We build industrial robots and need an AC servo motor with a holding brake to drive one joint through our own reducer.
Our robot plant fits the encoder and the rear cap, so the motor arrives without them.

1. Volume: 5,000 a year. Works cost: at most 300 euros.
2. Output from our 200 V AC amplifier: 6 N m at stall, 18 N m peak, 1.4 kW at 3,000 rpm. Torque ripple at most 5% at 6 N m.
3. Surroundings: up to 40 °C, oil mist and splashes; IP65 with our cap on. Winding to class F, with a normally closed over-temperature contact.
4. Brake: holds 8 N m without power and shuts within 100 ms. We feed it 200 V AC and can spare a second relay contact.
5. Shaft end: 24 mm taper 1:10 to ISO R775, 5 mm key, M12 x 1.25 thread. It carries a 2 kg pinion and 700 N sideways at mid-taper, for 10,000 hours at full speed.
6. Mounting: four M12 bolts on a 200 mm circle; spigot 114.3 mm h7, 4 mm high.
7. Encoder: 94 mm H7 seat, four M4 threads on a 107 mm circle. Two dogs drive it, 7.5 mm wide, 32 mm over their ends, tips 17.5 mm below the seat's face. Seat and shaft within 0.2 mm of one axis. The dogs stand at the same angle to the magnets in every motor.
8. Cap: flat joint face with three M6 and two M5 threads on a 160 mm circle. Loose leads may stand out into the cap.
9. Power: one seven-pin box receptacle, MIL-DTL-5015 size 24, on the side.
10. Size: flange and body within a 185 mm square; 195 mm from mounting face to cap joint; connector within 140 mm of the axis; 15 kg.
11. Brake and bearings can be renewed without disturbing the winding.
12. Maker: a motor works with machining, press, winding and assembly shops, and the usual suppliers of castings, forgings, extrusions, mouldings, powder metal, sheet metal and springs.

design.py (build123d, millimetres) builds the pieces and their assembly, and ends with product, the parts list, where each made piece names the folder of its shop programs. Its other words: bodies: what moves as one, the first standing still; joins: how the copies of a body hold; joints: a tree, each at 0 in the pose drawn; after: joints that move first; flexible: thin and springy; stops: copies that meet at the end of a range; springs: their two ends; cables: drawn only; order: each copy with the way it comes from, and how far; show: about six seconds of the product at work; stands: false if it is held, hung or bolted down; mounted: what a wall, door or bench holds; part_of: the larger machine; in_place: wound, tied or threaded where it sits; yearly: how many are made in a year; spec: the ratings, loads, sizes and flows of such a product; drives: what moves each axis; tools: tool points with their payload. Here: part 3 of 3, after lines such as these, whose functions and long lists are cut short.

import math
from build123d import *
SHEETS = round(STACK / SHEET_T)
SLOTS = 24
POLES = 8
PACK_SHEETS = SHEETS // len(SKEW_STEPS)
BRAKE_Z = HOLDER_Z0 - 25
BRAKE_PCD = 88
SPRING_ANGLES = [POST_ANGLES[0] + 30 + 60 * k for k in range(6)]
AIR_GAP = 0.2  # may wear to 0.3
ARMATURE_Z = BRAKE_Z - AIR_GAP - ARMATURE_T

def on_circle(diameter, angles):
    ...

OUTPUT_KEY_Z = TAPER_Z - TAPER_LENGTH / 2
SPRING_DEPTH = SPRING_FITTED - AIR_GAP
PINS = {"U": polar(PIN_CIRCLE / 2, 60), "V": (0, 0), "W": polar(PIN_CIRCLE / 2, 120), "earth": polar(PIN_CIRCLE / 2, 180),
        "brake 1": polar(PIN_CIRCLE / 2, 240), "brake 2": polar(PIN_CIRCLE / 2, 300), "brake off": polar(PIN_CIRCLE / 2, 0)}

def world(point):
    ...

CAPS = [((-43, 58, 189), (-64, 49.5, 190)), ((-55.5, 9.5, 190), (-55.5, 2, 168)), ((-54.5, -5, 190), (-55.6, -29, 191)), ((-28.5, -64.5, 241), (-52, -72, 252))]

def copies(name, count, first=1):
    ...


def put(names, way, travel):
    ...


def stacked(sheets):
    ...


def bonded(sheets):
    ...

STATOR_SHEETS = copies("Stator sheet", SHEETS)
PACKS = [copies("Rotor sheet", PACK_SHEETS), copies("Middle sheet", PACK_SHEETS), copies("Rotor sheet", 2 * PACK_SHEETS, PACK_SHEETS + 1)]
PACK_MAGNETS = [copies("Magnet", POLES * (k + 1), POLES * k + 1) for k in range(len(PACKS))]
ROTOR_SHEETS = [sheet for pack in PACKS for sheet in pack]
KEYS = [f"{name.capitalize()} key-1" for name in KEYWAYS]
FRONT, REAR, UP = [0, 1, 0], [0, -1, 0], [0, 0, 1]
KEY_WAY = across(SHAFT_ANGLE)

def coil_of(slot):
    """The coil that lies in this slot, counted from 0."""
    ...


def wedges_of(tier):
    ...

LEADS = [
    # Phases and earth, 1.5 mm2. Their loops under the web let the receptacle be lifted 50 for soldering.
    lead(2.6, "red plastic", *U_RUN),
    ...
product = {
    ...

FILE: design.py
    "joins": [
        # Both stacks are bonded by their baked varnish. Resin fills the winding, and the rotor round its magnets and rods;
        # it holds them to every sheet, of which one is named
        *bonded(STATOR_SHEETS), *bonded(ROTOR_SHEETS),
        *[[liner, "Stator sheet-1", "glue"] for liner in copies("Slot liner", SLOTS)],
        *[[f"{part}-{k + 1}", coil_of(k), "glue"] for k in range(SLOTS) for part in ("Slot liner", "Slot wedge")],
        ["Thermostat-1", "Inner coil-1", "glue"],
        *[[paper, f"Inner coil-{k % 6 + 1}", "glue"] for k, paper in enumerate(copies("Phase paper", 12))],
        *[[band, "Outer coil-1", "glue"] for band in copies("Phase band", 2)],
        *[[magnet, pack[PACK_SHEETS // 2], "glue"] for pack, magnets in zip(PACKS, PACK_MAGNETS) for magnet in magnets],
        *[[rod, ROTOR_SHEETS[SHEETS // 2], "glue"] for rod in copies("Rotor rod", POLES)],
        *[[rod, plate, "press"] for rod in copies("Rotor rod", POLES) for plate in copies("End plate", 2)],
        # The end plates are shrunk on at 190 C, and the keys are tapped into P9 keyways drawn at nominal width
        *[[part, "Shaft-1", "press"] for part in (*copies("End plate", 2), "Front bearing inner ring-1", "Rear bearing inner ring-1", "Coupling-1", *KEYS)],
        *[[clip, "Shaft-1", "snap"] for clip in ("Bearing circlip-1", "Hub circlip-1")],
        # The seal's rubber rim is 0.25 over its bore, and is drawn as it sits
        *[[part, "Front bracket-1", "press"] for part in ("Lip seal-1", "Front bearing outer ring-1")],
        # The spring pins grip every sheet, of which one is named
        *[[pin, part, "press"] for pin in copies("Dowel", 2) for part in ("Front bracket-1", STATOR_SHEETS[SHEETS // 2], "Rear bracket-1")],
        ["Window grommet-1", "Rear bracket-1", "press"],
        *[[grommet, "Rim ring-1", "press"] for grommet in copies("Rim grommet", 2)],
        *[[lining, "Brake disc-1", "glue"] for lining in copies("Brake lining", 2)],
        *[[part, "Brake body-1", "glue"] for part in ("Coil bobbin-1", "Lead sleeve-1")],
        ["Brake coil-1", "Coil bobbin-1", "glue"],
        ["Label-1", f"Stator sheet-{SHEETS // 2}", "glue"],
    ],
    "joints": [
        {"name": "shaft", "type": "hinge", "on": "frame", "moves": "rotor", "at": world((0, 0, 0)), "axis": FRONT, "after": {"brake": AIR_GAP}},
        {"name": "brake", "type": "slide", "on": "frame", "moves": "armature", "at": world((0, 0, ARMATURE_Z)), "axis": REAR, "range": [0, AIR_GAP]},
    ],
    "stops": [
        {"joint": "brake", "at": 0, "between": ["Armature-1", "Brake lining-1"]},
        {"joint": "brake", "at": AIR_GAP, "between": ["Armature-1", "Brake body-1"]},
    ],
    "springs": [{"copy": f"Brake spring-{k + 1}", "from": ["frame", world((*p, BRAKE_Z + SPRING_DEPTH))], "to": ["armature", world((*p, BRAKE_Z - AIR_GAP))]}
                for k, p in enumerate(on_circle(BRAKE_PCD, SPRING_ANGLES))],
    "drives": [
        # All twelve coils and eight poles work. With the magnets at 100 C and 152 turns a phase, 9.3 A give 6 N m with 3% of
        # ripple (winding near 130 C), and 31 A, advanced by the amplifier, give 18 N m; 1.4 kW at 3,000 rpm takes 7 A and under 190 V.
        {"joint": "shaft", "by": ["Inner coil-1", "Magnet-1"], "rated": 6, "peak": 18, "speed": 18000, "brake": True},
        # Six springs press with 720 N on two faces at a radius of 34: 12 N m at a friction of 0.25, and 8.7 N m down to 0.18,
        # with 0.7 degrees of play. When hot, across a worn 0.3 gap, the coil pulls 800 N at 81 V and 990 N at 90 V.
        # At 90 V it opens the brake in roughly 90 ms; cut on the DC side, the brake closes in about 40 ms.
        {"joint": "brake", "by": ["Brake coil-1", "Armature-1"], "rated": 800, "peak": 990, "speed": 5},
    ],
    "tools": [{"on": "Shaft-1", "at": world((0, 0, OUTPUT_KEY_Z)), "payload_kg": 2}],
    # Motor rail: an outside amplifier on 200 V AC with its breaker and current limit, 9.3 A at stall and 31 A peak, by
    #   pins U, V, W and 1.5 mm2 class F leads to the star winding.
    # Earth: the earth pin goes to a screw of its own in the rear bracket. The spring pins bond each stator sheet and the
    #   front bracket to it; the connector block stands on it metal to metal; the receptacle's shell is bonded by four
    #   zinc-plated screws on serrated washers.
    # Brake rail: the controller's brake output, 200 V AC behind a 1 A fuse, by two pins and 0.5 mm2 leads to the rectifier,
    #   then 90 V DC 0.44 A by the yellow pair and two splices to the coil. The rectifier's freewheel diode returns by the
    #   seventh pin and a second pole of the brake relay; when that opens, the varistor stops the coil's current.
    #   The stop button cuts both rails and that pole.
    # Thermostat: opens at 140 C. Its sleeved pair is parked in one cap and reaches no input; it goes to the amplifier's
    #   alarm input once the rear cap with the signal connector is on.
    "cables": LEADS,
    "order": [
        {"put": ["Front bracket-1"]},
        put(["Front bearing outer ring-1", "Front bearing inner ring-1"], REAR, 40),
        put("Bearing retainer-1", REAR, 30),
        put(copies("Retainer screw", 4), REAR, 30),

        {"group": "stator", "steps": [
            {"put": ["Stator sheet-1"]}, *stacked(STATOR_SHEETS[1:]),
            put(copies("Dowel", 2), REAR, 60),
            put(copies("Slot liner", SLOTS), REAR, 60),
            {"put": copies("Outer coil", 6), "in_place": "wound"}, put(wedges_of("Outer"), REAR, 70),
            put("Phase band-1", REAR, 25), put("Phase band-2", FRONT, 25), put(copies("Phase paper", 6), REAR, 15), put(copies("Phase paper", 12, 7), FRONT, 15),
            {"put": copies("Inner coil", 6), "in_place": "wound"}, put(wedges_of("Inner"), REAR, 70),
            put("Thermostat-1", REAR, 15)]},
        put("@stator", REAR, 80),
        {"group": "rear bracket", "steps": [
            {"put": ["Rear bracket-1"]}, put("Earth terminal-1", FRONT, 50), put("Earth washer-1", FRONT, 50), put("Earth screw-1", FRONT, 55),
            put("Window grommet-1", UP, 15)]},
        put("@rear bracket", REAR, 40),
        put(copies("Tie bolt", 4), REAR, 150),
        # The leads are soldered to the lifted receptacle, and their loops are laced down through the open bracket.
        put("Block O-ring-1", UP, 15),
        put("Connector block-1", UP, 15),
        put("Connector gasket-1", UP, 15),
        put(["Receptacle shell-1", "Receptacle insert-1", *copies("Receptacle pin", len(PINS))], UP, 25),
        put(copies("Receptacle washer", 4), UP, 25),
        put(copies("Receptacle screw", 4), UP, 55),
        # The magnet in line with the keyway has its north face toward the same side in every rotor.
        {"group": "rotor core", "steps": [
            {"put": ["End plate-1"]}, put(copies("Rotor rod", POLES), REAR, 20),
            *[step for pack, magnets in zip(PACKS, PACK_MAGNETS) for step in (*stacked(pack), put(magnets, REAR, 60))],
            put("End plate-2", REAR, 20)]},
        {"group": "disc", "steps": [{"put": ["Brake disc-1"]}, put("Brake lining-1", REAR, 10), put("Brake lining-2", FRONT, 10)]},
        {"group": "coil", "steps": [{"put": ["Coil bobbin-1"]}, {"put": ["Brake coil-1"], "in_place": "wound"}]},
        {"group": "brake", "steps": [
            {"put": ["Brake body-1"]}, put("@coil", FRONT, 25), put("Lead sleeve-1", REAR, 15),
            put(copies("Brake spring", 6), FRONT, 25), put("Armature-1", FRONT, 15),
            put(copies("Brake spacer", 3), FRONT, 20), put("@disc", FRONT, 15), put(copies("Gap shim", 3), FRONT, 10),
            put("Brake plate-1", FRONT, 15), put(copies("Plate screw", 3), FRONT, 35),
            put("Bearing holder-1", REAR, 25), put(copies("Brake screw", 3), REAR, 20), put("Bearing O-ring-1", REAR, 15)]},
        # The shaft stands in a tube anvil, on the front face of its collar, for all that is pressed onto it.
        {"group": "rotor", "steps": [
            {"put": ["Shaft-1"]}, put("Core key-1", KEY_WAY, 15), put("@rotor core", REAR, 130),
            # With its hub on and half keys in the open keyways, the rotor is balanced to G2.5 by drilling the end plates' rims.
            put("Brake key-1", KEY_WAY, 15), put("Brake hub-1", REAR, 70), put("Hub circlip-1", REAR, 50),
            # The brake has been run in. It stays released, with 90 V on its leads, until the rear bearing centres its holder:
            # the hub's cone centres the floating disc, and the shaft is turned until the teeth drop in.
            put("@brake", REAR, 85),
            put("Wave washer-1", REAR, 50),
            put(["Rear bearing outer ring-1", "Rear bearing inner ring-1"], REAR, 50),
            {"put": ["Coupling key-1"], "path": [[5 * v for v in KEY_WAY], [40 * v for v in REAR]]},
            put("Coupling-1", REAR, 40)]},
        # The rotor is guided in between centres. The ram bears on the shaft's tail, between the dogs, and a sleeve from the
        # front backs the inner ring, so that the balls take no pressing force.
        put("@rotor", REAR, 240),
        put(copies("Holder screw", 4), REAR, 50),
        put("Bearing circlip-1", FRONT, 75),
        put("Lip seal-1", FRONT, 75),
        put("Output key-1", KEY_WAY, 15),
        put("Shaft washer-1", FRONT, 25),
        put("Shaft nut-1", FRONT, 20),
        put("Rim ring-1", REAR, 15),
        put(copies("Rim grommet", 2), REAR, 15),
        put("Encoder carrier-1", REAR, 45),
        put(copies("Carrier screw", 4), REAR, 30),
        put("Brake rectifier-1", REAR, 20),
        put(copies("Crimp cap", len(CAPS)) + copies("Crimp barrel", len(CAPS)), REAR, 30),
        put("Label-1", UP, 10),
    ],
    "show": [
        {"move": {"brake": AIR_GAP}, "seconds": 0.5},
        {"move": {"shaft": 720}, "seconds": 2},
        {"move": {"shaft": 630}, "seconds": 1},
        {"move": {"shaft": 0}, "seconds": 2},
        {"move": {"brake": 0}, "seconds": 0.5},
    ],
    "spec": {
        "grams": 13000,
        "volts": 200,
        "watts": 1400,
        "mates": [["Front bracket-1", "PCD 200"]],
        "loads": [{"joint": "shaft", "newton_metres": 18}, {"on": "Shaft-1", "newtons": 700, "way": [0, 0, -1], "at": world((0, 0, OUTPUT_KEY_Z))}],
    },
}
